We want a machine for feed mills, seed stores and builders' merchants, where people still pick 25 to 50 kg bags off stacks by hand and hurt their backs. It's an electric handling manipulator that rides on a pallet truck. The operator guides the bag, the machine carries 50 kg, and the bag ends up on the pallet on the forks. It should reach a bag's middle 2 m out from the truck's side, take bag tops from 250 mm to 1.5 m above the floor, and lift at 0.4 m/s or better. The smallest bags are 450 x 300 mm. Hold them with at least twice their weight. People will lean on it, so allow 300 N at any hand grip. If the power fails, the arm stays up and the bag stays on long enough to step clear.

The truck is fixed, since our dealers already sell it. Its forks are 560 mm across the outsides, each 165 wide and 55 deep, with tops at 85 when lowered and 120 of lift. They run 1,500 mm out from the battery box. A 1,200 x 800 pallet must still fit on them, and the truck's battery must still lift straight out. Folded for travel, the whole thing goes through doors 1.25 m wide and 2.5 m high. With the truck it stays under 1,100 kg, because of goods lifts. It works indoors on level floors, in dust, for an eight-hour shift at a bag a minute, and recharges overnight from a 230 V, 16 A socket.

We'd sell about 40 a year. Aim for €15,000 in parts and labour, without the truck. We have a normal machine builder's shop, and suppliers nearby for castings, mouldings, machining, sheet metal, printing, coating and electronics.

# The design

**What a bag at arm's length asks for**

The bag weighs 490 N. I estimate 80 kg for arm and carriage, so the lift moves 130 kg, or 1.28 kN. Someone leaning on a grip makes it 1.58 kN. Sideways tipping, not lifting, is the hardest load.

**Decisions**

1. **The module stands across the fork heels.** The forks are 1,500 mm long and the pallet takes 1,200, which leaves 300. The module is 290 deep. Standing it on the battery box would be roomier, but would block the battery. A welded base straddles the forks. M12 screws draw two bars up under them, and M20 screws press on their sides. The column stands on one side. The cabinet, with 96 kg of batteries, stands on the other as counterweight.

2. **Lowering the forks puts down outriggers.** On the truck's own rollers the tipping edge is 248 mm from the middle. Four 60 mm rollers on the base touch the floor when the forks are down, and move the edge to 355. Ballast could do the same: 940 kg x 107 mm needs about 150 kg at the cabinet's outer side. That makes 1,090 kg and uses up the mass limit. So the lift works only with forks down, and the truck drives only with the rollers clear. Two floor sensors check this.

3. **The whole arm rises on a column.** A rope hoist on a fixed jib is simpler. But with 2.1 m of rope a bag swings with a period of 2.9 s, and is hard to set down square. A rigid arm on a carriage places it exactly.

4. **The arm turns freely on seven upright pivots.** Gravity doesn't turn an upright pivot, so the operator can swing the arm by hand. Motors on the pivots would add seven drives to the cost. Two friction brakes keep the shoulder from drifting; the elbows run free. Two links would also reach, but each elbow would stand out 1,015 mm when folded; with three it is 677, which suits aisles. Between links, couplers with pivots 92 mm apart let the arm fold flat.

5. **The first elbow sizes the pivots.** Its moment is 0.75 kNm from the bag, 0.3 from the arm and 0.43 from a leaning hand: 1.5 kNm. The taper bearings' load centres are 75 mm apart, so each carries 20 kN. A 32006 has a static rating of about 44 kN.

6. **The links are closed boxes.** Bent elbows twist them. Links 2 and 3 are 101.6 x 50.8 x 3.175 tube in S235. At link 2's inner end, 1.39 kNm over a section modulus of 23,200 mm³ gives 60 MPa. Link 1 is built from S355 plate and deepens to 203 mm at the shoulder. Its window is lined, so both chords stay closed.

7. **Four blocks on two size 25 rails carry the arm.** They are 340 mm apart in height and 190 across. With the arm along the forks, 1.7 kNm over 0.34 m gives 5 kN. The shoulder lies outside the far rail, so if the plate twists, the far upper block's share can rise to about 8 kN. An upright rib on the 19 mm carriage plate keeps it flat there.

8. **A toothed belt lifts.** At 0.4 m/s a screw of 10 mm lead turns at 2,400 rpm; a 25 mm screw, 1.75 m long, whirls at about 1,000 between simple end bearings. The belt's 32-tooth pulley moves 256 mm a turn. A 3,000 rpm motor through 25:1 gives 0.51 m/s. The load needs 1.58 kN x 40.7 mm = 64 Nm; the motor gives 3.2 x 25 = 80 Nm before losses. The gearbox is rated at 110 Nm and the coupling at 97. The shaft has its own bearings, so the gearbox carries no belt pull.

9. **The belt can lift but never push down.** The carriage only rests on the belt's anchor. If the arm lands on something, the anchor slides away and a switch stops the lift. A 2.5 kN rail brake holds the carriage if the belt or power fails.

10. **Suction holds the bag.** Jaws need gaps beside a bag, and stacked bags have none. The pad is 390 x 240 mm. Its lip encloses 61,400 mm², so 250 mbar holds 1,535 N, 3.1 times the bag. The blower is fed ahead of the main switch, and a non-return valve backs it up. The pad turns on a swivel and locks to the grips at each quarter turn.

11. **Four 12 V, 80 Ah batteries run a shift.** A bag takes about 2.8 Wh of suction (500 W for 20 s) and 0.8 Wh of lifting. With 480 bags and 0.6 kWh for controls, that is 2.3 of 3.8 kWh. The 30 A charger runs from the wall socket.

12. **Hose and leads go outside the arm.** They hang in a loop before the column and run through holders on the links. An energy chain behind the column's cover serves the carriage's brake and switches.

**Making 40 a year**

- Base, column, cabinet and link plates: laser-cut from stocked gauges, bent where needed, welded. Seats and bores that must line up are machined after welding.
- Carriage plate: plasma-cut, then milled after welding.
- Couplers, tip block and stands: milled aluminium. Eighty elbow couplers a year don't repay a casting die.
- Pins, shafts, spindle, hub: turned.
- Hose holders, handle and grips: sintered PA12, without moulds.
- Bought: truck, rails, belt, servo, gearbox, bearings, blower, batteries, electrics.

**Putting it together**

1. Bolt column to base, lower both over the forks and clamp.
2. Fit the idler, then rails with their blocks.
3. Fit shaft, gearbox, motor and belt; then carriage and covers.
4. Build the cabinet separately and bolt it on; slide in the battery packs.
5. Hang the arm from the shoulder outward, setting each pivot's preload.
6. Fit the suction head, hose and leads.

For service, the battery packs slide out of the front once its panel is off, and the column cover comes off with the cabinet in place.

**Check against the brief**

- 50 kg: drive and pivots met, rail blocks not yet; tipping to be tested. I estimate a margin near 2 with the arm straight out, and 1.4 with someone leaning on a grip.
- Reach: met on the column's side, 2,250 mm from the truck; on the cabinet's side it falls short of 2 m, so the truck must be parked with its column toward the stack.
- Bag tops: met, 221 to 1,651 mm.
- Lift speed: met, 0.51 m/s; it slows near both ends.
- Smallest bag: met, with 30 mm to spare on every side.
- Holding force: met on a closed bag, 3.1 times. Not shown on a porous one: twice the weight takes 160 mbar, so the blower must be checked against the leak of the most porous bag.
- 300 N on a grip: met at pivots and drive, not yet at the rail blocks; stability and the printed grips to be tested.
- Power failure: the motor's brake and the rail brake both close, and the rail brake is enough by itself, with 2.5 kN against 1.58. Holding the bag is not met yet: there is no vacuum tank, and a porous bag leaks the reserve away. A tank must go in between release valve and non-return valve, sized from the leak of the most porous bag and the time to step clear, and then be tested. The cabinet is nearly full, so whether the tank fits must be checked as soon as that leak is known.
- Pallet: met. Screw heads take 3 mm of the 1,200, so it overhangs the fork tips by that much. Above about 1 m the loops of hose and leads hang about 120 mm over the pallet, so high stacks must stand back, and the folded arm lies above the load.
- Truck battery: met, nothing stands over it.
- Truck as sold: not quite. Its battery box gets two 11 mm holes for the interlock lead, which ties into its controller; the buyer must be asked whether that is allowed.
- Doors: met, about 1,100 mm wide folded and 2,325 high with the forks fully up; the hose loop then reaches 2.39 m with the arm at the top.
- Mass: 940 kg estimated, and nearer 1,000 by adding up the pieces; to be weighed.
- Shift and charging: to be tested.
- Dust: not met in the cabinet, whose fan draws air through open slots; these need filters. No electrical part is specified for explosive dust, so the buyer must say whether any site has such zones.
- Cost: not costed; parts and shop hours must be priced against the €15,000 before release. Hand-moved pivots, plates in stock gauges and printed plastics serve it.

Still open: a landed arm still bears with its own 770 N or so, which can crush a hand or foot. A load cell in the belt's anchor must stop the descent as soon as something below takes load, and take the arm's weight back up but for the light press that seals the pad; the force left at full speed is to be measured. The far upper block has an estimated static safety of only about 2, and about 1.5 with someone leaning on a grip. Rails, blocks and rail brake must be as many sizes larger as it takes to give both upper blocks the safety that their maker asks where a failure drops a load. At the point of tipping the two base rollers on one side carry about 10 kN, perhaps most of it on one of them, so rollers and axles need an overload test. An axle held only at its inner end, by an M12 thread, would bend there to about 3,000 MPa under 10 kN at the roller's outer edge, 28 mm out, which is past breaking. So each axle is a hardened 16 mm pin, held in a bar on both sides of its roller: 10 kN in the middle of 46 mm makes 115 Nm, or 285 MPa.

The model that follows doesn't have these yet, and all four hold up its release:

- reserve of vacuum
- gentle landing
- stronger upper blocks
- dust filters for the cabinet

design.py (build123d, millimetres) builds the pieces and their assembly, and ends with product, the parts list, where each made piece names the folder of its shop programs. Its other words: bodies: what moves as one, the first standing still; joins: how the copies of a body hold; joints: a tree, each at 0 in the pose drawn; stops: copies that meet at the end of a range; loops: pins that close a linkage; couples: gears, screws, belts and cables; rolls: how it runs on the floor; cables: drawn only; order: each copy with the way it comes from, and how far; show: about six seconds of the product at work; along: threaded on before the wire is fixed; bends: pressed aside as the other moves; carries: the load of its use; yearly: how many are made in a year; spec: the ratings, loads, sizes and flows of such a product; drives: what moves each axis; tools: tool points with their payload; unit: two parts of one bought reducer or screw. Part 1 of 7:

FILE: design.py
"""Mobile picking manipulator, 50 kg, on an electric pallet truck.

x runs along the forks toward the tiller, y from the cabinet to the column, z up.
The origin lies on the floor under the cabinet's front face, midway between the forks.
"""

import functools
import math

from build123d import *


# Sheet and plate, in the gauges that the shop stocks
THIN, SHEET, STRAP, HEAVY, PLATE, THICK, SLAB = 1.9, 3.04, 4.76, 6.35, 9.53, 12.7, 19.05
CLEAR = {3: 3.4, 4: 4.5, 5: 5.5, 6: 6.6, 8: 9, 10: 11, 12: 13.5, 16: 17.5, 20: 22}  # ISO 273 clearance holes
DOWEL, LEAD_IN = 10, 0.5
EDGE_BREAK = 0.3  # x 45 deg, on the cut edges of covers, panels and plates that a hand meets
TIGHT, SLIDING = 0.04, 0.02  # a press fit's interference and a sliding fit's play, on the shaft
BEARING_FIT, SEAT_FIT = 0.01, 0.02  # k5 on shafts, N7 in housings

# Pallet truck; the forks suit a 1200 x 800 pallet
FORK_TOP, FORK_H, FORK_W, FORK_WALL, FORK_ACROSS = 85, 55, 165, 6, 560
FORK_Y, FORK_LOW = (FORK_ACROSS - FORK_W) / 2, FORK_TOP - FORK_H
FORK_TIP, FORK_TAPER, FORK_HEEL, FORK_LIFT = -1200, 85, 300, 120
TRUCK_HALF, TRUCK_SPLIT, TRUCK_TOP, TRUCK_SKIRT = 350, 520, 790, 250
LOAD_ROLLER_D, LOAD_ROLLER_W, LOAD_ROLLER_X = 82, 100, -585
ROCKER_X, ROCKER_Z, LEVER_X, LEVER_Z = -430, 36, 350, 93
HORN, LEVER_TILT, LEVER_SLOT = 30, 25, 56
HORN_X, HORN_Z = HORN * math.sin(math.radians(LEVER_TILT)), HORN * math.cos(math.radians(LEVER_TILT))
LEVER_END = (LEVER_X + ROCKER_X - LOAD_ROLLER_X, LEVER_Z + LOAD_ROLLER_D / 2 - ROCKER_Z)  # the lever mirrors the rockers, so the forks rise level
STEER_X, STEER_RANGE, DRIVE_WHEEL_D, DRIVE_WHEEL_W = 720, 90, 230, 75
CASTER_X, CASTER_Y, CASTER_TRAIL, CASTER_D, CASTER_W = 625, 235, 25, 100, 40
TILLER_X, TILLER_Z, TILLER_RANGE, TILLER_NECK = 822, 745, 80, 300
RAM_X, RAM_Y, RAM_TOP = 570, 130, 540
TRUCK_LEAD, CONTROLLER_Z = (-200, 768), 360  # the battery lead's hole, and the controller
MOTOR_POSTS, LEAD_LOOP = (67, 520), (60, 560)  # the drive motor's terminals: off the steering axis, and up; the loop of its lead: radius, and height of its centre
# Sections of the drive end: height, rear end, half width, corner radius
SKIRT_ROW = (885, TRUCK_HALF, 260)
HOOD_ROWS = [(TRUCK_SKIRT, 888, 348, 260), (300, 888, 346, 260), (365, 868, 338, 262), (560, 862, 322, 265), (720, 856, 306, 268), (TRUCK_TOP, 795, 270, 240)]

# Base
MODULE_D, NEAR, BASE_FAR, CHEEK_LOW = 290, -425, 375, 35
BASE_TOP = FORK_TOP + THICK
BOLT_ROWS = (38, MODULE_D - 38)
CLAMP_YS = (-288, -98, 98, 288)
CLAMP_BAR, BASE_WASHER, LOCK_WASHER = (50.8, 610), (13, 24, 2.5), (13, 19.5, 2)
SIDE_BAR_Y, SIDE_BAR_T, SIDE_BAR_H = 308, SLAB, 69.85
JACK_XS, JACK_Z = (105, MODULE_D - 105), 60
CORNER_PAD = (50, 44.45, SLAB)  # the near rollers' axles draw out below pads and fascia
ROLLER_XS, ROLLER_D, ROLLER_W, ROLLER_GAP, ROLLER_AXLE = (50, MODULE_D - 50), 60, 29.5, 30, (16, 60)
OUTER_BAR_Y, JACK_NOTCH = SIDE_BAR_Y + SIDE_BAR_T + ROLLER_GAP, (82, 38)  # the notch lets a socket reach the far jack screws
ROLLER_Z = ROLLER_D / 2  # with the forks down the rollers stand on the floor, as outriggers
ROLLER_BORE, ROLLER_EDGE = 16.27, 2  # a 41/64 drill gives the acetal its running play
FLOOR_SENSORS, FLOOR_SENSOR_Z = [(160, 80), (200, 80)], 77  # between the forks; they see the floor until the rollers are 6 clear of it

# Column
COLUMN_NEAR, COLUMN_FAR, COLUMN_D = 55, 325, 230
COLUMN_Y = (COLUMN_NEAR + COLUMN_FAR) / 2
SPINE_W = COLUMN_FAR - COLUMN_NEAR - 2 * THIN
FOOT_TOP, FOOT_D, HEAD_TOP = BASE_TOP + THICK, 275, 2077
COLUMN_TOP = HEAD_TOP - THICK
COLUMN_H = COLUMN_TOP - FOOT_TOP
FOOT_BOLTS = [(x, COLUMN_Y + y) for x in BOLT_ROWS for y in (-40, 40)]
FOOT_DOWELS = [(x, COLUMN_Y) for x in BOLT_ROWS]
RAIL_X, RAIL_SEAT = 118, (36, 0.4)  # the rails' seats, and their width and depth in the rail plate
PLATE_X = RAIL_X - RAIL_SEAT[1]
CHANNEL_R = 6
SLOT_FROM, SLOT_TO = 24, 85  # the carriage's slot in the far side
BRUSH_BACK, BRUSH_T = 18, 1.5
STAY_Z, STAY_H, STAY_SIDE, STAY_FRONT = 1545, 30, 24, 78  # behind the cover's near corner, and its two screws
NEAR_COVER_SCREWS = [(210, STAY_Z), (145, 2025), (200, 2025)]  # all above the cabinet, so the cover comes off with the cabinet in place
FAR_COVER_SCREWS = [(180, z) for z in (200, 650, 1040)] + NEAR_COVER_SCREWS
COVER_SLOT = 7.5  # the slot cover hangs on its two top screws, and the lower four pass through upright slots
TAB_W, TAB_H, TAB_YS = 250, 40, (-100, 0, 100)
FOOT_TAB_H, FOOT_TAB_ROW = 80, 40  # the foot's tab has a second row of two screws
FOOT_TAB_HOLES = [(y, TAB_H / 2) for y in TAB_YS] + [(y, TAB_H / 2 + FOOT_TAB_ROW) for y in TAB_YS[::2]]
TAB_SCREWS = [(y, FOOT_TOP + z) for y, z in FOOT_TAB_HOLES] + [(y, COLUMN_TOP - TAB_H / 2) for y in TAB_YS]
LEAD_HOLE, LEAD_X, LEAD_Y, LEAD_Z = 44, 170, 105, 1105  # the motor leads run down inside the column
HEAD_LEADS = [(48, 76, 12), (32, 92, 8)]  # power and feedback lead on the head plate: x along the gearbox, y across under the shaft, diameter
HEAD_LEAD_AT, HEAD_LEAD_HOLE = (176, 84), (52, 36, 8)
CLIP_AT, CLIP_WALL, CLIP_W, CLIP_TAB = (0, 98), 2.5, 12, 10  # their clips: y of the first pair, x of the second
PARK_EYE = (20, 1995)
HOOK, HOOK_MOUTH = (36, 16, 4), 12  # the snap hook of the balancer's cord: between its bows' centres, across, wire

# Lift: size 25 profile rails, HTD 8M belt
LIFT_LOW, LIFT_HIGH, ARM_Z = 467, 1897, 1290
RAIL_W, RAIL_H, RAIL_L, RAIL_PITCH, RAIL_HOLES, RAIL_SINK, RAIL_Z = 23, 22, 1900, 60, 32, 9, 1090
RAIL_YS = (COLUMN_Y - 95, COLUMN_Y + 95)
RAIL_SCREWS = [(y, RAIL_Z + RAIL_PITCH * (k - (RAIL_HOLES - 1) / 2)) for y in RAIL_YS for k in range(RAIL_HOLES)]
RAIL_PIN, RAIL_PIN_OUT = (5, 14), 4  # the near rail lies against a row of pins; the far one is set from it with the carriage
RAIL_PINS = [(RAIL_YS[0] - (RAIL_W + RAIL_PIN[0]) / 2, RAIL_Z + 4 * RAIL_PITCH * (k - 3.5)) for k in range(8)]
BLOCK_H, BLOCK_W, BLOCK_L, BLOCK_HOLES = 40, 48, 84, 35
BLOCKS = [(y, z) for y in RAIL_YS for z in (-260, 80)]
CATCH, CATCH_L = (RAIL_YS[1], -130), 150
CATCH_MAGNET = (-50, 35, 41)  # its lower and upper end, and its reach toward the belt
SLACK_Z, SLACK_L = -100, 50  # the slack-belt switch, under the belt's clamp
BLOCK_SCREWS = [(y + u * BLOCK_HOLES / 2, z + v * BLOCK_HOLES / 2) for y, z in [*BLOCKS, CATCH] for u in (-1, 1) for v in (-1, 1)]
BLOCK_SEAT = (50.8, 1.5)  # width and depth of the blocks' seats in the carriage
CARRIAGE_BACK = RAIL_X - BLOCK_H + BLOCK_SEAT[1]
CARRIAGE_X = CARRIAGE_BACK - SLAB
CARRIAGE_STEP, LOWER_TAIL = 278, 150  # where the upper and the lower shoulder lug begin
CARRIAGE_BLENDS = (30, 20)  # the inside corners over and under the shoulder, which take the arm's moment
CARRIAGE_WINDOW = (90, -257, -125)  # width, foot and head
RIB_DEPTH, RIB_ENDS, RIB_ZS = 54, (10, 28), (-305, -120, 95)  # the carriage's rib: its depth, that of its foot and head; its foot, and the run of its full depth
RIB_NOTCH = (32, THICK + 1, 1)  # its upper edge rests on the lower shoulder lug's tail: depth, height, corner radius
BUFFER_D, BUFFER_H, BUFFERS = 40, 40, [(70, 104), (70, COLUMN_Y)]  # lower, upper; each has 20 of free stroke
BELT_PITCH, BELT_W, BELT_BACK, BELT_LAND, BELT_TOOTH, BELT_RUN = 8, 50, 1.55, 0.69, (5.2, 2.6, 3.2), 241
PULLEY_TEETH, PULLEY_W, PULLEY_FLANGE, FLANGE_T, PULLEY_BORE = 32, 58, 88, 3, 30
PITCH_R = PULLEY_TEETH * BELT_PITCH / (2 * math.pi)
SHAFT_X, SHAFT_Z = 140, 2126
IDLER_Z = SHAFT_Z - BELT_RUN * BELT_PITCH
IDLER_D = round(2 * (PITCH_R - BELT_LAND - BELT_TOOTH[2]), 1)
IDLER_BEARING, IDLER_GAP, IDLER_COLLAR, IDLER_BORE = (20, 47, 14), 66, 26, 40  # 6204
AXLE_THREAD = (8, 16)
IDLER_SCREWS = [(COLUMN_Y + y, IDLER_Z + z) for y in (-54, 54) for z in (-30, 60)]
IDLER_LIP_X, IDLER_LIP_Z, IDLER_BRACKET_W, IDLER_CHEEK_R = 81, 122, 132, 22
TENSION_SCREWS, TENSION_SPACER = [(90, COLUMN_Y + y) for y in (-54, 54)], (15, IDLER_LIP_Z - FOOT_TOP)
# The carriage only rests on the belt's anchor, so the belt cannot pull it down
ANCHOR_L, ANCHOR_W, ANCHOR_Z, CLAMP_T, CLAMP_SLOT = 150, 82.55, 35, 12, (5.6, 58, 3.4)
ANCHOR_GAP, ANCHOR_DROP, ANCHOR_RAMP, ANCHOR_SINK = 0.4, 50, 3, (11, 6.5)  # its play on the carriage, and its free way down
ANCHOR_GUIDE, GUIDE_XS, GUIDE_SLOT_W = (12, 20, 10, 16), (15, 60), 12.4  # two shoulder screws in a slot of the carriage
GUIDE_SLOT = (ANCHOR_Z + GUIDE_XS[0] - ANCHOR_DROP + (GUIDE_SLOT_W - ANCHOR_GUIDE[0]) / 2, ANCHOR_Z + GUIDE_XS[1] + 2)
LIFT_SEAT = (15.875, 76.2)  # square bar
SET_DOWN_AT = (COLUMN_Y + 20, ANCHOR_Z + ANCHOR_L / 2 - ANCHOR_RAMP - 4)  # this switch opens once the anchor is 8 off its seat
ANCHOR_T = round(SHAFT_X - PITCH_R - BELT_BACK - CARRIAGE_BACK - ANCHOR_GAP, 1)
CLAMP_L = ANCHOR_L - 6
ANCHOR_HOLES = [(z, y) for z in (-55, 0, 55) for y in (-33, 33)]
SENSOR_THREAD, SLOW_DOWN = (12, 1), 80  # the limit sensors see the belt's clamp so far before each buffer
SENSOR_ZS = (LIFT_LOW + ANCHOR_Z - CLAMP_L / 2 + SLOW_DOWN, LIFT_HIGH + ANCHOR_Z + CLAMP_L / 2 - SLOW_DOWN)
# An energy chain hangs behind the column's cover, and takes the carriage's leads through the whole stroke
CHAIN_W, CHAIN_H, CHAIN_R, CHAIN_PITCH, CHAIN_LINKS = 27, 15, 48, 20, 49
CHAIN_X, CHAIN_Y, CHAIN_ZS = 25, COLUMN_NEAR + THIN + STRAP + CHAIN_H / 2, (1090, -120)  # its fixed end, and its end on the carriage
CHAIN_END, CHAIN_FLOOR, CHAIN_SCREWS, CHAIN_LEAD_D = 40, 2.5, (18, 32), 5
CHAIN_NOTCH = (15, 1130, 1156)  # the leads pass the rail plate's near edge
SHOE, SHOE_AT, SHOE_SCREWS, SHOE_LEAD = (110, 31.75, 57.15), (220, -30), (-40, 25), (-10, 30, 6)  # backs the cover behind link 1's bumper
SHOE_HOLE, SHOE_SINK = ANCHOR_GUIDE[0] + 0.1, (19, SHOE[2] - ANCHOR_GUIDE[1])  # its shoulder screws seat on the steel, so the acetal bears no preload

# Head
HEIGHT, HOOD_FRONT, HOOD_REAR, HOOD_FAR, HOOD_NEAR, HOOD_OPEN = 2205, -10, 240, 352, -112, 110
HEAD_NEAR, HEAD_FAR = -177, 345
HEAD_NOTCH, HOOD_NOTCH = (10, 112, CARRIAGE_STEP - 10), (180, 45)  # the shoulder rises into these, with room for fingers
HOOD_SCREWS = [(x, y) for x in (HOOD_FRONT, HOOD_REAR) for y in (140, 310)]
SHAFT_BEARING, SHAFT_MIDDLE, SHAFT_COLLAR, SHAFT_END, KEY = (25, 52, 15), 96, 33, 13, (8, 7, 40, 4)  # 6205, DIN 6885 key
PULLEY_PLAY = 0.3  # end play on its key, so that the far bearing always seats on the shaft's shoulder
END_KEY, END_KEY_Z, PULLEY_SPACER = (8, 7, 25, 4), 159, (35, (SHAFT_MIDDLE - PULLEY_W) / 2 - PULLEY_PLAY)
STAND_T, STAND_W, STAND_FOOT, STAND_R, STAND_BOLTS, STAND_DOWELS, STAND_RECESS = 25, 140, 20, 46, 59, 30, 3
STAND_YS = [COLUMN_Y + s * (SHAFT_MIDDLE / 2 - STAND_RECESS + STAND_T / 2) for s in (-1, 1)]
GEARBOX_Y, GEARBOX_D, GEARBOX_L, GEARBOX_PILOT, GEARBOX_PCD, GEARBOX_SHAFT, GEAR_RATIO = -60, 90, 230, 60, 75, 22, 25
GEARBOX_KEY = (6, 6, 25, 3.5)
MOTOR_W, MOTOR_L, MOTOR_PILOT, MOTOR_PCD, MOTOR_SHAFT = 104, 250, 80, 115, 19
MOTOR_Y = GEARBOX_Y - GEARBOX_L
MOTOR_PLUGS = [(-474, -3), (-474, 30)]  # power, feedback
COUPLING = (55, 78, -30)  # diameter, length, its near end
COUPLING_CLAMPS, INPUT_CLAMP = [(19, 8, z) for z in (9, COUPLING[1] - 9)], (14, 6, GEARBOX_L - 17)  # under the clamping screws' heads
BALANCER, BALANCER_D, BALANCER_T = (2, -112, 2146), 100, 34
BALANCER_BOLTS = [(x, -82) for x in (12, 42)]

# Arm
LINK, COUPLER = 585, 92
TUBE_W, TUBE_H, TUBE_WALL, TUBE_R = 50.8, 101.6, 3.175, 6
SHOULDER_H = 2 * TUBE_H
SHOULDER = (60, 395)
POSE = (150, 252, 197, 130, 232, 222, 243)  # headings of the shoulder coupler, link 1, ... the tool
LUG_D, LUG_L, LUG_BLEND = 72, 112, 22
BARREL_D, WAIST, WAIST_BLEND, END_PLAY = 70, 50, 16, 0.8
STOP_AT, STOP_T, SHOULDER_STOP_W = 42, 6, 90
TUBE_FROM = STOP_AT + STOP_T + SHEET
SLOPE = (120, 465)  # link 1 falls from the shoulder's depth to the tube's between these
SLOPE_ANGLE = math.degrees(math.atan2(SHOULDER_H - TUBE_H, SLOPE[1] - SLOPE[0]))
WINDOW_FROM, WINDOW_TO, WINDOW_LOW, WINDOW_HIGH, WINDOW_R = 90, 535, -14, 118, 16
WINDOW_FALL = math.atan2(WINDOW_HIGH - WINDOW_LOW, WINDOW_TO - WINDOW_FROM)
CHEEK_T = HEAVY
INSIDE = TUBE_W / 2 - CHEEK_T
LINER_END, BULKHEAD_H = 444, 96  # two liners close the chords above and below the window to boxes, and end on a bulkhead
PIVOT_BEARING, SEAT_DEPTH, SEAL_T = (30, 55, 17), 26, 7  # 32006
SLEEVE_D, PIN_HEAD, CAP_FLOOR, CAP_GAP, PIN_SHORT = 40, (44, 2.5), 5, 2, 4
PIN_SEAT, SPACER_FLANGE = THICK - 0.5, (44, 1)
LINING, BRAKE_DISC, BRAKE_THREAD, CLAMP_WASHER = (46, 70, 3), (70, STRAP), (10, 25), (10.5, 28, 4)  # the shoulder's brakes
BRAKE_SPIGOT, BRAKE_FLATS, DISC_PLAY, WING_THREAD = (20, 21), 17, 0.2, (10, 30)
DISC_SPRING, BRAKE_SPRINGS, SPRING_SET = (10.2, 28, 1.25, 2.25), 4, 2.1  # DIN 2093: bore, outside, thickness, free height; and the height as set
# The travel locks: two index plungers, on a plate over the shoulder coupler, drop into the upper lugs when the arm is parked
PARKED = (180, 172, 262, 352, 262, 172, 172)  # the headings, folded over the far fork
BOLT_R, BOLT_ANGLE, BOLT_D, BOLT_HOLE, BOLT_TRAVEL, BOLT_THREAD = 28.5, 30, 8, 8.2, 12, (16, 1.5, 13)
BOLT_HEX, BOLT_BODY, BOLT_GRIP = (19, 6), (18, 24), (14, 31)
LOCK_PLATE_W, LOCK_EAR_W, LOCK_PLATE_BORE, CAP_SPIGOT = 36, 30, 24, (23.8, THICK + 0.5)
PIVOT_BORE, PIVOT_RELIEF, PRELOAD_THREAD = 34, (48, 4), (10, 22)
CONE_IN = SEAT_DEPTH - PIVOT_BEARING[2] + END_PLAY  # from a lug to the back of the cone
HOLDER, HOLDER_BORE, HOLDER_Z, HOLDER_PITCH, HOLDER_XS = (60, 48, 78), 39, 52, 36, (190, 385)
HOLDER_SEAT, DOCK_W = 7, 40
TUBE_VENT = (HOLDER_XS[1] - HOLDER_PITCH / 2, 0, TUBE_H / 2)  # link 2 is vented through a screw hole of its holder's pad
HOLDER_LEAD = (16, 28, 11)  # the handle cable's hole: aside, up, diameter
STUD_AT, STUD_D, STUD_L, STUD_TIP = (85, 5), 16, 32, 8  # on both sides of link 2; the folded arm latches on them
STUD_SLEEVE, SLEEVE_HOLE, STUD_THREAD = 15.875, 16, (8, 14)
LATCH, LATCH_X, LATCH_SCREWS = (-80, 17, 30, 44), LINK - STUD_AT[0], [(-46, -16), (3, -16)]  # from, to, depth and height, about its mouth
BUMPER, BUMPER_AT = (25, 40), (180, -32)  # on both sides of link 1
HOSE_D, TIE_W, CUFF = 35, 7, (41, 24)
GUARD_AT, GUARD_ANGLE, GUARD_L, GUARD_BORE = 225, 40, 80, HOSE_D + 2  # the hose's tunnel on link 3, on the side that folds against link 2
ARM_CLIPS = [(170, 2, 8), (200, 6, 6)]  # on top of link 3: the studs of the handle cable's and the latch lead's clip, and the leads' diameters

# Control handle on link 3; x is measured from the tip pivot
HANDLE_FROM, HANDLE_TO, HANDLE_W, HANDLE_H, HANDLE_WALL, LID_T = -212, -135, 48, 68, 4, 3.5
HANDLE_STUDS, HANDLE_SCREW, HANDLE_FOOT = (-126, -240), -300, 12
DOCK_STUD, DOCK_SLIDE = (8, 6, 11), 18  # shoulder, thread and its length; the way that the handle slides under the studs
GRIP_D, GRIP_L, GRIP_Z, CELL = 32, 150, 50, (80, 12.7)
CELL_X, CELL_HOLES, CELL_PLAY = -145, (-35, -20, 20, 35), 0.5
LID_SCREWS = [(HANDLE_FROM + 8, 6), (HANDLE_TO - 8, 6), (HANDLE_FROM + 8, HANDLE_H - 8)]
BUTTON_AT, HANDLE_STOP_AT, HANDLE_LEAD_Z = (-154, 28), (-187, 28), 33
STRIP, STRIP_FROM, STRIP_Z = (90, 10, 4), 45, -13  # the enabling switch, under the grip

# Tool
TIP_FACE, FLANGE_D = 50, 124
FLANGE_PEG, PEG_IN = (6, 24), 12  # stands on the flange's crown
TOOL_SCREWS = [(y, z) for y in (-17, 17) for z in (-27, 27)]
FLANGE_SCREWS, FLANGE_SINK = [(-28, 0), (28, 0)], 18.4
TOOL_THREAD, FLANGE_THREAD, HUB_THREAD, PILOT_DEPTH = (10, 16), (8, 16), (6, 13), 12
TOOL_FACE = TIP_FACE + THICK + PLATE
SWIVEL_X, SHELF_Z, SHELF_W, SHELF_D = 174, -88, 56, 88
CAP_D, CAP_H, HUB_D, HUB_H, HUB_EDGE, HUB_PCD, HUB_LIP = 104, 41, 106, 60, 1.5, 72, 4
SWIVEL_BEARING, SWIVEL_SPACER, SPIGOT_IN, AIRWAY = (30, 55, 13), 22, 7.3, 22  # 6006; the cap's spigot ends short of the upper one, so its screws clamp the shelf
PORT_ANGLE, PORT_Z, PORT_D, PORT_PITCH = 100, 19, 26.44, 1.814  # G3/4 hose port
SWIVEL_SEAL, SEAL_DEPTH = (30, 47, 7), 12  # DIN 3760
SPINDLE_FLANGE, SPINDLE_COLLAR, SPINDLE_PCD, SPINDLE_GAP, CLIP_GROOVE = (88, 8), 36, 68, 1, (28.6, 1.6)  # DIN 471 groove
CAP_BORE, CAP_ROOF, CAP_SINK, HUB_BORE = 42, 6, (11, 7), 48
TEST_PORT = (13.157, 1.337)  # G1/4, in the cap's roof
ROD_D, ROD_L, ROD_ANGLE, ROD_Z = 22.225, 221, 113, -20  # at the wrist's stops a grip stays 33 clear of link 3 (ISO 13854 asks 25)
ROD_SPIGOT, ROD_DRILL, ROD_PIN, ROD_PIN_IN, GRIP_SCREW = (20, 16), 19.5, (6, 40), 8, 8
POST_BASE, POST_GRIP, POST_H, POST_AXIS, POST_SOCKET = (38, 62), 27, 142, 22, (38, 50)
POST_X = ROD_L + POST_SOCKET[0] - POST_SOCKET[1]
PAD_L, PAD_W, PAD_WALL_H, LIP_H, LIP_W = 390, 240, 60, 18, 20
PAD_Z = SHELF_Z - HUB_H - SPINDLE_GAP - SPINDLE_FLANGE[1]
LOCK_THREAD, LOCK_PIN, LOCK_TRAVEL, LOCK_Z, LOCK_BLOCK = (12, 1.5, 20), 6, 6, 15, (25.4, 28)  # the swivel's index plunger, on the pad behind the hub
LOCK_HOLE, LOCK_SEAT = (6.2, 8), HUB_D / 2 + 0.5 + LOCK_THREAD[2]

# Cabinet
CABINET_FAR, CABINET_LOW, CABINET_TOP = 50, 117, 1165
CABINET_Y = (CABINET_FAR + NEAR) / 2
FLOOR_TOP, ROOF_LOW, SHELF_TOP, DECK_TOP = CABINET_LOW + HEAVY, CABINET_TOP - STRAP, 370, 615
POST_LEGS, POST_T, PANEL_INSET = (60, 45), STRAP, 4  # along the side, along the front
FRONT_SCREWS = [(27, z) for z in (213, 637, 1062)]  # from the corner, up
SIDE_SCREWS = [(45, 225), (45, 557), (23, 645), (23, 1008)]
FLOOR_BOLTS = [(x, y) for x in BOLT_ROWS for y in (-402, 20)]
SPACER_D = 25
EYES = [(30, -397), (260, 20)]
VENT_SLOT = (CABINET_Y - 24, 1075, 286, 6)
PULL_AT, PULL = (144, 499), (122, 46)
SWITCH_AT, SWITCH_SCREWS = (147, 649), [(-70, 40), (70, 40)]
INLET_AT, EARTH_STUDS = (241, 902), [(182, 1118), (160, 870)]
# In the rear panel; what stands out of it lies beside the truck's battery, which lifts straight out
STOP_BUTTON, RESET_AT, SOUNDER_AT, INTERLOCK_AT = (-350, 1115), (-285, 1075), (-350, 1062), (-321, 700)
INTERLOCK_OUT = 330  # the interlock lead runs down beside that battery, and leaves its box at this height
FAN_AT, FAN, FAN_BORE, FAN_PITCH, SILENCER_AT, SILENCER_THREAD = (-80, 1100), (80, 25), 76.4, 71.5, (-215, 1100), 32
INLET_SLOT, INLET_ZS = (320, 6), (200, 216, 300, 316, 440, 456, 540, 556, 626, 642)  # cool air for batteries and electrics
KEY_HOLE = 22  # in the floor, over the near clamp screws
FRAME_STUD, PANEL_STUDS, STUD_Z = (120, -340), {"front": -340, "rear": -303, "far": 90}, 1125  # earth studs, welded on inside
BATTERY, BATTERY_X, TERMINALS = (258, 166, 205), 154, [(-95, 0), (95, 0)]  # 12 V 80 Ah
TRAY_LIP, TRAY_WALL, TRAY_FRONT, TRAY_PLAY, TRAY_GAP = 35, 100, 195, 2.5, 3
TRAY_LONG, TRAY_WIDE = BATTERY[0] / 2 + TRAY_PLAY + THIN, BATTERY[1] + 1 + TRAY_PLAY + THIN  # halves, outside
SLIDE, SLIDE_FROM, SLIDE_Z, SLIDE_XS, SLIDE_WEB, SLIDE_WALL_H = (275, 53, 19), 8, 35, (50, 150, 250), 4, 70
WEBBING, STRAP_SLOT_Z = (25, 1.5), 82
PULL_Z, PULL_PITCH, PLUG_AT, PLUG, PLUG_PITCH = 60, 100, (-76, 165), (37, 48, 16), 19  # on the tray's front
RISER_AT, RISER_D = (215, -400), 26  # battery leads pass shelf and deck, behind the near slide wall
GEAR_PLATE_X, GEAR_PLATE_ZS, GEAR_PLATE_SCREWS = MODULE_D - THIN - POST_T - STRAP, (660, 1040), [(30, z) for z in (680, 1020)]
# Units on the gear plate: y, z, width, height, depth
UNITS = {"drive": (-45, 920, 70, 170, 120), "resistor": (-115, 920, 36, 165, 20), "relay": (-165, 950, 45, 100, 110),
         "converter": (-250, 755, 100, 130, 38), "contactor": (-350, 780, 55, 70, 60), "fuse": (-350, 940, 36, 100, 35), "branch": (-250, 995, 76, 40, 55),
         "thermostat": (-310, 990, 33, 60, 43)}
EAR, EAR_T = 7, 3
UNIT_SCREWS = [(y, z + s * (h / 2 + EAR)) for y, z, w, h, d in UNITS.values() for s in (-1, 1)]
BOARD_AT, BOARD, BOARD_R, BOARD_T, BOARD_HOLES, BOARD_HOLE_D, STANDOFF = (-250, 900), (110, 80), 2, 1.6, (100, 70), 3.2, 8
# The board's terminal blocks, from its middle
BOARD_PLUGS = {"supply": (-36, 34), "drive": (-12, 34), "handle": (24, 34), "valve": (-30, -34), "limits": (0, -34), "blower": (30, -34), "safety": (49, 14), "alarm": (49, -10)}
BOARD_SCREWS = [(BOARD_AT[0] + u * BOARD_HOLES[0] / 2, BOARD_AT[1] + v * BOARD_HOLES[1] / 2) for u in (-1, 1) for v in (-1, 1)]
BLOWER_AT, BLOWER_D, BLOWER_H, BLOWER_PCD, MOUNT = (90, -85), 140, 160, 170, (20, 15)
BLOWER_FEET = [(BLOWER_PCD / 2 * math.cos(math.radians(a)), BLOWER_PCD / 2 * math.sin(math.radians(a))) for a in (0, 120, 240)]
EXHAUST, CHECK_VALVE = (-64, -48, 150), (44, 75)  # the foot of the blower's outlet spigot
CHARGER_AT, CHARGER = (95, -270), (120, 160, 200)
CHARGER_SCREWS = [(CHARGER_AT[0] + s * (CHARGER[0] / 2 + EAR), CHARGER_AT[1]) for s in (-1, 1)]
BOX_FROM, BOX_TO, BOX_HALF, BOX_TOP = 25, 210, 48, 1315
BOX_T, BOX_SCREWS, BOX_LEADS, BOX_LEAD_D = STRAP, [(45, 25), (190, 25)], (170, -10), 28
HOOD_FOOT, GAUGE_AT, GAUGE_THREAD = 20, (187, 1244), (9.73, 0.907)  # G1/8
HOOD_FOOT_SCREWS = [(x, y) for x in (BOX_FROM - 13, BOX_TO + 13) for y in (-32, 32)]
FILTER_D, FILTER_LOW, PORT_HEIGHT = 62, 1212, 1275
FILTER_INLET, HOOD_SLOT = 60, (32, 1272, 28)  # the spigot's reach, and the leads' way out
VALVE_OUTLET, HOSE_HOLE = (BLOWER_AT[0], 0), 42  # the hose to the blower passes the roof
VALVE_SCREWS = [(BLOWER_AT[0] + x, PORT_HEIGHT + 22) for x in (-42, 42)]
GLAND_AT, GLAND_HOLE = (150, -20), 16.5


# ---------------------------------------------------------------- helpers

FROM_BASE = (Align.CENTER, Align.CENTER, Align.MIN)
FROM_TOP = (Align.CENTER, Align.CENTER, Align.MAX)
UP, DOWN, FRONT, REAR, TO_NEAR, TO_FAR = (0, 0, 1), (0, 0, -1), (-1, 0, 0), (1, 0, 0), (0, -1, 0), (0, 1, 0)


def ring_of(pcd, count=4, start=45):
    return [(pcd / 2 * math.cos(a), pcd / 2 * math.sin(a)) for a in (math.radians(start + 360 * k / count) for k in range(count))]


def facing(point, way):
    """The place at point whose z axis is way."""
    return Plane(origin=point, z_dir=way).location


def span(x0, x1, y0, y1, radius=0, mode=Mode.ADD):
    """In the open sketch, a rectangle between these edges."""
    with Locations(((x0 + x1) / 2, (y0 + y1) / 2)):
        if radius:
            RectangleRounded(abs(x1 - x0), abs(y1 - y0), radius, mode=mode)
        else:
            Rectangle(abs(x1 - x0), abs(y1 - y0), mode=mode)


def pierce(points, d):
    """In the open sketch, round holes."""
    with Locations(*points):
        Circle(d / 2, mode=Mode.SUBTRACT)


def block(x0, x1, y0, y1, z0, z1, mode=Mode.ADD):
    """In the open part, a box between these faces."""
    with Locations(((x0 + x1) / 2, (y0 + y1) / 2, (z0 + z1) / 2)):
        Box(abs(x1 - x0), abs(y1 - y0), abs(z1 - z0), mode=mode)


def boss(points, way, d, length, mode=Mode.ADD):
    """In the open part, a cylinder from each point along way."""
    with Locations(*[facing(p, way) for p in points]):
        Cylinder(d / 2, length, align=FROM_BASE, mode=mode)


def bore(points, way, d, depth):
    boss(points, way, d, depth, Mode.SUBTRACT)


def blind(points, way, thread, depth, pitch):
    """A tapped blind hole: the thread, then the tap drill three pitches deeper, and its point."""
    core, deep = thread - pitch, depth + 3 * pitch
    bore(points, way, thread, depth)
    bore(points, way, core, deep)
    with Locations(*[facing(Vector(p) + Vector(way) * deep, way) for p in points]):
        Cone(core / 2, 0, 0.3 * core, align=FROM_BASE, mode=Mode.SUBTRACT)


def bent(plane, points, t, radius):
    """The section of a bent sheet, through points along its middle; radius is the inner one."""
    with BuildSketch(plane) as section:
        with BuildLine():
            FilletPolyline(*points, radius=radius + t / 2)
        trace(line_width=t)
    return section.sketch


def profile(points):
    """Half the section of a round piece, as (radius, z)."""
    with BuildSketch(Plane.XZ) as half:
        Polygon(*points, align=None)
    return half.sketch


def rims(part, *places):
    """The circular edges about z with these (diameter, z)."""
    circles = part.edges().filter_by(GeomType.CIRCLE)
    return [e for e in circles for d, z in places if abs(2 * e.radius - d) < 0.005 and abs(e.arc_center.Z - z) < 0.005 and abs(e.normal().Z) > 0.99]


PIVOT_SEAT, IDLER_SEAT, SHAFT_SEAT, SWIVEL_SEAT = (size[1] - SEAT_FIT for size in (PIVOT_BEARING, IDLER_BEARING, SHAFT_BEARING, SWIVEL_BEARING))


# ---------------------------------------------------------------- base

def make_base_plate():
    with BuildPart() as plate:
        with BuildSketch():
            span(THICK, MODULE_D - THICK, NEAR, BASE_FAR)
            pierce([(x, y) for x in BOLT_ROWS for y in CLAMP_YS], CLEAR[12])
            pierce(FOOT_BOLTS, 12)
            pierce(FOOT_DOWELS, DOWEL)
            pierce(FLOOR_BOLTS, 12)
            pierce(FLOOR_SENSORS, SENSOR_THREAD[0])
        extrude(amount=THICK)
    return plate.part


def make_base_cheek():
    with BuildPart() as cheek:
        with BuildSketch():
            span(NEAR, BASE_FAR, CHEEK_LOW, BASE_TOP, 2)
            for y in (-FORK_Y, FORK_Y):  # it straddles the forks
                span(y - FORK_W / 2 - 2, y + FORK_W / 2 + 2, 0, FORK_TOP, 3, Mode.SUBTRACT)
        extrude(amount=THICK)
    return cheek.part


def make_side_bar():
    with BuildPart() as bar:
        with BuildSketch():
            span(THICK, MODULE_D - THICK, FORK_TOP - SIDE_BAR_H, FORK_TOP)
            pierce([(x, JACK_Z) for x in JACK_XS], 20)
            pierce([(x, ROLLER_Z) for x in ROLLER_XS], ROLLER_AXLE[0])
        extrude(amount=SIDE_BAR_T)
    return bar.part


def make_outer_bar():
    """Holds the outer ends of two rollers' axles."""
    start, low = JACK_NOTCH
    with BuildPart() as bar:
        with BuildSketch():
            span(THICK, MODULE_D - THICK, FORK_TOP - SIDE_BAR_H, FORK_TOP)
            span(start, MODULE_D - start, low, FORK_TOP + 10, 4, Mode.SUBTRACT)
            pierce([(x, ROLLER_Z) for x in ROLLER_XS], ROLLER_AXLE[0] + 0.05)
        extrude(amount=THICK)
    return bar.part


def make_fascia():
    with BuildPart() as fascia:
        with BuildSketch():
            span(THICK, MODULE_D - THICK, FORK_TOP - CORNER_PAD[1], FORK_TOP)
            pierce([(x, JACK_Z) for x in JACK_XS], CLEAR[20])
        extrude(amount=THICK)
    return fascia.part


def make_corner_pad():
    with BuildPart() as pad:
        Box(*CORNER_PAD, align=FROM_BASE)
    return pad.part


def make_clamp_bar():
    with BuildPart() as bar:
        with BuildSketch():
            Rectangle(*CLAMP_BAR)
            pierce([(0, y) for y in CLAMP_YS], 12)
        extrude(amount=SLAB)
    return bar.part


def make_base_roller():
    with BuildPart() as roller:
        Cylinder(ROLLER_D / 2, ROLLER_W, align=FROM_BASE)
        chamfer(roller.edges().filter_by(GeomType.CIRCLE), ROLLER_EDGE)
        bore([(0, 0, 0)], UP, ROLLER_BORE, ROLLER_W)
    return roller.part


# ---------------------------------------------------------------- column

def make_column_foot():
    with BuildPart() as foot:
        with BuildSketch():
            span(0, FOOT_D, COLUMN_NEAR - 3, COLUMN_FAR + 10, 4)
            pierce([(x, y) for x in BOLT_ROWS for y in CLAMP_YS[2:]], CLEAR[12])
            pierce(FOOT_BOLTS, CLEAR[12])
            pierce(FOOT_DOWELS, DOWEL + 0.02)
            pierce([BUFFERS[0], *TENSION_SCREWS], 8)
            pierce(FLOOR_SENSORS, CLEAR[12])
        extrude(amount=THICK)
    return foot.part


RAIL_SEATS = [(y - RAIL_SEAT[0] / 2, y + RAIL_SEAT[0] / 2) for y in RAIL_YS]
BLOCK_SEATS = [(y, y + BLOCK_SEAT[0]) for y in (RAIL_YS[0] - BLOCK_W / 2, RAIL_YS[1] - BLOCK_W / 2 - 1)]  # the near blocks lie against their seat's edge, the far ones find their own place


def make_rail_plate():
    with BuildPart() as plate:
        with BuildSketch():
            span(COLUMN_Y - SPINE_W / 2, COLUMN_Y + SPINE_W / 2, FOOT_TOP, COLUMN_TOP)
            span(COLUMN_Y - 45, COLUMN_Y + 45, IDLER_Z - 62, IDLER_Z + 62, 6, Mode.SUBTRACT)  # the idler's window
            with Locations((COLUMN_NEAR + THIN, sum(CHAIN_NOTCH[1:]) / 2)):
                RectangleRounded(2 * CHAIN_NOTCH[0], CHAIN_NOTCH[2] - CHAIN_NOTCH[1], 7, mode=Mode.SUBTRACT)
            pierce(RAIL_SCREWS, 6)
            pierce(IDLER_SCREWS, 8)
            pierce(RAIL_PINS, RAIL_PIN[0])
            pierce([(COLUMN_Y, z) for z in SENSOR_ZS], SENSOR_THREAD[0])
        extrude(amount=THICK)
        for near, far in RAIL_SEATS:
            block(near, far, FOOT_TOP, COLUMN_TOP, 0, RAIL_SEAT[1], Mode.SUBTRACT)
    return plate.part


def make_column_channel():
    """Closes the rail plate to a box, in which the belt returns and the leads run."""
    side, back, front = SPINE_W / 2 - STRAP / 2, COLUMN_D - STRAP / 2, PLATE_X + THICK
    with BuildPart() as channel:
        extrude(bent(Plane.XY, [(front, -side), (back, -side), (back, side), (front, side)], STRAP, CHANNEL_R), COLUMN_H, dir=UP)
        bore([(x, -SPINE_W / 2, z - FOOT_TOP) for x, z in NEAR_COVER_SCREWS], TO_FAR, 5, STRAP)
        bore([(x, SPINE_W / 2, z - FOOT_TOP) for x, z in FAR_COVER_SCREWS], TO_NEAR, 5, STRAP)
        bore([(LEAD_X, -SPINE_W / 2, LEAD_Z - FOOT_TOP)], TO_FAR, LEAD_HOLE, STRAP)
    return channel.part


def make_cover_tab():
    with BuildPart() as tab:
        with BuildSketch():
            Rectangle(TAB_W, TAB_H)
            pierce([(y, 0) for y in TAB_YS], 5)
        extrude(amount=HEAVY)
    return tab.part


LOW_RAIL_SCREWS = RAIL_SCREWS[::RAIL_HOLES]


def make_foot_tab():
    with BuildPart() as tab:
        with BuildSketch():
            span(-TAB_W / 2, TAB_W / 2, 0, FOOT_TAB_H)
            pierce(FOOT_TAB_HOLES, 5)
            pierce([(y - COLUMN_Y, z - FOOT_TOP) for y, z in LOW_RAIL_SCREWS + IDLER_SCREWS[::2]], CLEAR[8])  # a straight key reaches the screws behind it
        extrude(amount=HEAVY)
    return tab.part


def chain_bracket(root):
    """Reaches forward from the face at root, and carries an end of the energy chain."""
    with BuildPart() as bracket:
        with BuildSketch() as outline:
            span(CHAIN_X - CHAIN_W / 2 - 1, root, 0, CHAIN_END)
            fillet(outline.vertices().group_by(Axis.X)[0], 4)
            pierce([(CHAIN_X, z) for z in CHAIN_SCREWS], 4)
        extrude(amount=STRAP)
    return bracket.part


def make_chain_strap():
    """Welded on the rail plate; the leads are tied along its upper edge"""
    return chain_bracket(PLATE_X)


def make_chain_tab():
    """Welded on the carriage"""
    return chain_bracket(CARRIAGE_X)


def make_cover_stay():
    """Welded on the rail plate; it holds the cover's near corner."""
    front, side = THIN + STRAP / 2, COLUMN_NEAR + THIN + STRAP / 2
    with BuildPart() as stay:
        extrude(bent(Plane.XY, [(PLATE_X, side), (front, side), (front, STAY_FRONT + 8)], STRAP, CHANNEL_R), STAY_H / 2, both=True)
        bore([(STAY_SIDE, COLUMN_NEAR + THIN, 0)], TO_FAR, 5, STRAP)
        bore([(THIN, STAY_FRONT, 0)], REAR, 5, STRAP)
    return stay.part


def make_column_cover():
    side = (COLUMN_FAR - COLUMN_NEAR - THIN) / 2
    with BuildPart() as cover:
        extrude(bent(Plane.XY.offset(1), [(COLUMN_D, -side), (THIN / 2, -side), (THIN / 2, side), (SLOT_FROM, side)], THIN, THIN), COLUMN_H - 2, dir=UP)
        bore([(x, -side - THIN, z - FOOT_TOP) for x, z in [*NEAR_COVER_SCREWS, (STAY_SIDE, STAY_Z)]], TO_FAR, CLEAR[5], 2 * THIN)
        bore([(0, STAY_FRONT - COLUMN_Y, STAY_Z - FOOT_TOP)], REAR, CLEAR[5], THIN)
        bore([(PARK_EYE[0], -side - THIN, PARK_EYE[1] - FOOT_TOP)], TO_FAR, CLEAR[6], 2 * THIN)
        with BuildSketch(Plane.XZ.offset(side)):  # open to the rear: the cover slides off past the leads
            with Locations((COLUMN_D, LEAD_Z - FOOT_TOP)):
                SlotCenterToCenter(2 * (COLUMN_D - LEAD_X), LEAD_HOLE + 3)
        extrude(amount=THIN, both=True, mode=Mode.SUBTRACT)
        bore([(0, y, z - FOOT_TOP) for y, z in TAB_SCREWS], REAR, CLEAR[5], THIN)
    return cover.part


def make_slot_cover():
    with BuildPart() as cover:
        with BuildSketch():
            span(SLOT_TO, COLUMN_D, FOOT_TOP + 1, COLUMN_TOP - 1, 2)
            pierce(FAR_COVER_SCREWS[-2:], CLEAR[5])
            with Locations(*FAR_COVER_SCREWS[:-2]):
                SlotOverall(COVER_SLOT, CLEAR[5], rotation=90, mode=Mode.SUBTRACT)
        extrude(amount=THIN)
    return cover.part


def make_idler_bracket():
    """Slides on the rail plate; two screws in its lip draw it down to tension the belt."""
    back, lip = PLATE_X - STRAP / 2, IDLER_LIP_Z + STRAP / 2
    with BuildPart() as bracket:
        extrude(bent(Plane.XZ, [(IDLER_LIP_X, lip), (back, lip), (back, IDLER_Z + 85)], STRAP, CHANNEL_R), IDLER_BRACKET_W / 2, both=True)
        with BuildSketch(Plane.YZ.offset(PLATE_X)):
            span(-IDLER_GAP / 2, IDLER_GAP / 2, IDLER_Z - 46, IDLER_Z + 46, 3)
            with Locations(*[(y - COLUMN_Y, z) for y, z in IDLER_SCREWS]):
                SlotCenterToCenter(14, CLEAR[8], rotation=90)
        extrude(amount=-STRAP, mode=Mode.SUBTRACT)
        bore([(x, y - COLUMN_Y, IDLER_LIP_Z) for x, y in TENSION_SCREWS], UP, CLEAR[8], STRAP)
    return bracket.part


def collar(inner, outer, length):
    with BuildPart() as ring:
        Cylinder(outer / 2, length, align=FROM_BASE)
        chamfer(ring.edges().filter_by(GeomType.CIRCLE), LEAD_IN)
        bore([(0, 0, 0)], UP, inner, length)
    return ring.part


def make_tension_spacer():
    """Faced to the gap that is left once the belt has its tension."""
    return collar(CLEAR[8], *TENSION_SPACER)


def make_idler_cheek():
    with BuildPart() as cheek:
        with BuildSketch():
            Circle(IDLER_CHEEK_R)
            span(PLATE_X - SHAFT_X, 0, -IDLER_CHEEK_R, IDLER_CHEEK_R)
            pierce([(0, 0)], CLEAR[8])
        extrude(amount=HEAVY)
    return cheek.part


def make_idler():
    outer, width = IDLER_SEAT, IDLER_BEARING[2]
    with BuildPart() as idler:
        Cylinder(IDLER_D / 2, PULLEY_W, align=FROM_BASE)
        boss([(0, 0, 0), (0, 0, PULLEY_W - FLANGE_T)], UP, PULLEY_FLANGE, FLANGE_T)
        bore([(0, 0, 0)], UP, IDLER_BORE, PULLEY_W)
        bore([(0, 0, 0), (0, 0, PULLEY_W - width)], UP, outer, width)
        chamfer(rims(idler, (outer, 0), (outer, PULLEY_W), (PULLEY_FLANGE, 0), (PULLEY_FLANGE, PULLEY_W)), LEAD_IN)
    return idler.part


def make_idler_axle():
    inner, width = IDLER_BEARING[0] + BEARING_FIT, IDLER_BEARING[2]
    with BuildPart() as axle:
        Cylinder(inner / 2, IDLER_GAP)
        Cylinder(IDLER_COLLAR / 2, PULLEY_W - 2 * width)
        chamfer(rims(axle, (inner, -IDLER_GAP / 2), (inner, IDLER_GAP / 2)), LEAD_IN)
        blind([(0, 0, IDLER_GAP / 2)], DOWN, *AXLE_THREAD, 1.25)
        blind([(0, 0, -IDLER_GAP / 2)], UP, *AXLE_THREAD, 1.25)
    return axle.part


# ---------------------------------------------------------------- carriage; heights from the arm's middle

CARRIAGE_END = SHOULDER[1] - STOP_AT - STOP_T - STRAP
ARM_LOW, SHOULDER_TOP = -TUBE_H / 2, SHOULDER_H - TUBE_H / 2


def make_carriage_plate():
    low, high = FOOT_TOP + BUFFER_H - LIFT_LOW, COLUMN_TOP - BUFFER_H - LIFT_HIGH  # these edges meet the buffers
    near, far = RAIL_YS[0] - 30, RAIL_YS[1] + 30
    over, under, crown = (CARRIAGE_STEP, high), (far, ARM_LOW - 45), (CARRIAGE_STEP, SHOULDER_TOP + THICK)
    with BuildPart() as plate:
        with BuildSketch() as outline:
            Polygon((near, low), (far, low), under, (CARRIAGE_END, ARM_LOW - 25), (CARRIAGE_END, SHOULDER_TOP + THICK), crown, over, (near, high), align=None)
            fillet([outline.vertices().sort_by_distance(corner)[0] for corner in ((near, low), (far, low), crown, (near, high))], 6)
            for corner, radius in zip((over, under), CARRIAGE_BLENDS):
                fillet(outline.vertices().sort_by_distance(corner)[0], radius)
            span(COLUMN_Y - CARRIAGE_WINDOW[0] / 2, COLUMN_Y + CARRIAGE_WINDOW[0] / 2, *CARRIAGE_WINDOW[1:], 20, Mode.SUBTRACT)
            pierce(BLOCK_SCREWS, CLEAR[6])
            pierce([(COLUMN_Y + y, ANCHOR_Z + z) for z, y in ANCHOR_HOLES], CLEAR[6])  # a key reaches the clamp's screws
            pierce([(COLUMN_Y, SLACK_Z), SET_DOWN_AT], SENSOR_THREAD[0])
            pierce([(SHOE_AT[0] + y, SHOE_AT[1]) for y in SHOE_SCREWS], ANCHOR_GUIDE[2])
            with Locations((COLUMN_Y, sum(GUIDE_SLOT) / 2)):
                SlotCenterToCenter(GUIDE_SLOT[1] - GUIDE_SLOT[0], GUIDE_SLOT_W, rotation=90, mode=Mode.SUBTRACT)
        extrude(amount=SLAB)
        for near, far in BLOCK_SEATS:
            block(near, far, low, SHOULDER_TOP + THICK, SLAB - BLOCK_SEAT[1], SLAB, Mode.SUBTRACT)
    return plate.part

def make_carriage_rib():
    """Stands on the carriage over the far rail, and keeps the plate flat on its blocks when the arm reaches along the forks.
    It is welded to the plate and to both shoulder lugs, and tapers past the cover's tabs"""
    (foot, head), (low, start, end), (depth, height, radius) = RIB_ENDS, RIB_ZS, RIB_NOTCH
    with BuildPart() as rib:
        with BuildSketch():
            Polygon((0, low), (0, SHOULDER_TOP), (-head, SHOULDER_TOP), (-RIB_DEPTH, end), (-RIB_DEPTH, start), (-foot, low), align=None)
            span(-depth, depth, ARM_LOW - height, ARM_LOW, radius, Mode.SUBTRACT)
        extrude(amount=PLATE)
    return rib.part


def make_lift_seat():
    """Welded across the carriage's back; it lies on the anchor's upper end"""
    side, length = LIFT_SEAT
    with BuildPart() as seat:
        Box(side, length, side, align=(Align.MIN, Align.CENTER, Align.MIN))
    return seat.part


def make_cover_shoe():
    """Rides on the carriage 1.4 behind the cover, at the height of link 1's bumper, and takes its blow"""
    (length, height, depth), (x, z, d) = SHOE, SHOE_LEAD
    with BuildPart() as shoe:
        Box(length, height, depth, align=FROM_BASE)
        bore([(y, 0, 0) for y in SHOE_SCREWS], UP, SHOE_HOLE, depth)
        bore([(y, 0, depth) for y in SHOE_SCREWS], DOWN, *SHOE_SINK)
        bore([(x, -height / 2, z)], TO_FAR, d, height)  # holds the set-down switch's lead
    return shoe.part


def bolt_hole(angle):
    return (BOLT_R * math.cos(math.radians(angle)), BOLT_R * math.sin(math.radians(angle)))


# Under the travel locks' pins when the arm is parked: in the carriage's lug, and in link 1's
BOLT_HOLES = [bolt_hole(PARKED[0] + BOLT_ANGLE), bolt_hole(PARKED[0] + BOLT_ANGLE - PARKED[1])]


def shoulder_lug(start, outer, tip=14):
    """About the first pivot; its tail runs across the carriage as a rib. The lead-in lies on the fork's outer face."""
    face, end, tail = CARRIAGE_X - SHOULDER[0], CARRIAGE_END - SHOULDER[1], start - SHOULDER[1]
    with BuildPart() as lug:
        with BuildSketch():
            Polygon((face - tip, tail), (face, tail), (face, end), (30, end), (30, 0), (-30, 0), (-30, max(tail + 25, -130)), align=None)
            Circle(LUG_D / 2)
            pierce([(0, 0)], SLEEVE_D)
        extrude(amount=THICK)
        chamfer(rims(lug, (SLEEVE_D, outer)), LEAD_IN)
    return lug.part


def make_upper_shoulder_lug():
    with BuildPart() as lug:
        add(shoulder_lug(CARRIAGE_STEP + 6, THICK, RIB_ENDS[1]))  # its tail lies on the rib's head
        bore([(*BOLT_HOLES[0], 0)], UP, BOLT_HOLE, THICK)
    return lug.part


def make_lower_shoulder_lug():
    return shoulder_lug(LOWER_TAIL, 0)


def make_shoulder_web():
    with BuildPart() as web:
        Box(SHOULDER_STOP_W, SHOULDER_H, STRAP, align=FROM_BASE)
    return web.part


def make_belt_anchor():
    """Lifts the carriage by its upper end, whose ramp presses the set-down switch in; under a carriage that has landed it slides away."""
    with BuildPart() as anchor:
        Box(ANCHOR_L, ANCHOR_W, ANCHOR_T, align=FROM_BASE)
        chamfer(anchor.edges().filter_by(Axis.Y).group_by(Axis.X)[-1].sort_by(Axis.Z)[0], ANCHOR_RAMP)
        bore([(x, y, 0) for x, y in ANCHOR_HOLES], UP, CLEAR[6], ANCHOR_T)
        bore([(x, y, 0) for x, y in ANCHOR_HOLES], UP, *ANCHOR_SINK)
        bore([(x, 0, 0) for x in GUIDE_XS], UP, ANCHOR_GUIDE[2], ANCHOR_T)
    return anchor.part


def clamp_slots():
    """Where the belt's teeth lie along the clamp."""
    first = (SHAFT_Z - ARM_Z - ANCHOR_Z) % BELT_PITCH
    return [x for x in (first + BELT_PITCH * k for k in range(-12, 12)) if abs(x) < CLAMP_L / 2 + CLAMP_SLOT[0] / 2]


def make_belt_clamp():
    width, length, depth = CLAMP_SLOT
    with BuildPart() as clamp:
        Box(CLAMP_L, ANCHOR_W, CLAMP_T, align=FROM_TOP)
        with BuildSketch():
            with Locations(*[(x, 0) for x in clamp_slots()]):
                SlotOverall(length, width, rotation=90)
        extrude(amount=-depth, mode=Mode.SUBTRACT)
        bore([(x, y, 0) for x, y in ANCHOR_HOLES], DOWN, 6, CLAMP_T)
    return clamp.part


# ---------------------------------------------------------------- head

STANDS = [*STAND_YS, GEARBOX_Y + STAND_T / 2]
SHAFT_H = SHAFT_Z - HEAD_TOP
SHAFT_ENDS = (-SHAFT_MIDDLE / 2 - SHAFT_BEARING[2] - 2, COLUMN_Y - SHAFT_END)
STAND_BORE, STAND_DOWEL = SHAFT_BEARING[1] - 8, (5.1, 9)
# The leads' clips, at their screws: two for the power lead, two for the feedback lead; x points to the lead
CLIPS = [Pos(*at) * Rot(0, 0, turn) * Pos(-d / 2 - CLIP_TAB, 0)
         for (x, y, d), turns in zip(HEAD_LEADS, ((180, 90), (0, 270))) for at, turn in zip(((x, CLIP_AT[0]), (CLIP_AT[1], y)), turns)]


def make_head_plate():
    front, rear, (left, right, deep) = HOOD_FRONT + THIN, HOOD_REAR - THIN, HEAD_NOTCH
    notch = [(HOOD_NOTCH[0], HEAD_FAR), (HOOD_NOTCH[0], COLUMN_FAR), (right, COLUMN_FAR), (right, deep), (left, deep), (left, COLUMN_FAR), (front, COLUMN_FAR)]
    with BuildPart() as plate:
        with BuildSketch() as outline:
            Polygon((front, HOOD_NEAR), (62, HOOD_NEAR), (62, HEAD_NEAR), (218, HEAD_NEAR), (218, 30), (rear, 50), (rear, HEAD_FAR), *notch, align=None)
            fillet(outline.vertices(), 6)
            for x in (SHAFT_X - PITCH_R + 1, SHAFT_X + PITCH_R - 1):  # the belt's two runs
                span(x - 9, x + 9, COLUMN_Y - 30, COLUMN_Y + 30, 3, Mode.SUBTRACT)
            with Locations(HEAD_LEAD_AT):
                RectangleRounded(*HEAD_LEAD_HOLE, mode=Mode.SUBTRACT)
            pierce([clip.position for clip in CLIPS], 5)
            pierce([(SHAFT_X + x, y) for x in (-STAND_BOLTS, STAND_BOLTS) for y in STANDS] + [BUFFERS[1]], 8)
            pierce([(SHAFT_X + x, y) for x in (-STAND_DOWELS, STAND_DOWELS) for y in STANDS], 5)
            pierce(BALANCER_BOLTS, 6)
        extrude(amount=THICK)
        for x, y in HOOD_SCREWS:
            blind([(front if x < 0 else rear, y, THICK / 2)], REAR if x < 0 else FRONT, 4, 11, 0.7)
    return plate.part


def stand():
    """The outline that the bearing stands and the gearbox stand share, about the shaft's axis."""
    with BuildPart() as body:
        with BuildSketch() as outline:
            Circle(STAND_R)
            span(-STAND_R, STAND_R, -SHAFT_H, 0)
            span(-STAND_W / 2, STAND_W / 2, -SHAFT_H, STAND_FOOT - SHAFT_H)
            fillet([v for v in outline.vertices() if abs(abs(v.X) - STAND_R) < 0.01 and -SHAFT_H + 1 < v.Y < -1], 6)
        extrude(amount=-STAND_T)
        bore([(x, -SHAFT_H, -STAND_T / 2) for x in (-STAND_BOLTS, STAND_BOLTS)], TO_FAR, CLEAR[8], STAND_FOOT)
        bore([(x, -SHAFT_H, -STAND_T / 2) for x in (-STAND_DOWELS, STAND_DOWELS)], TO_FAR, *STAND_DOWEL)
    return body.part
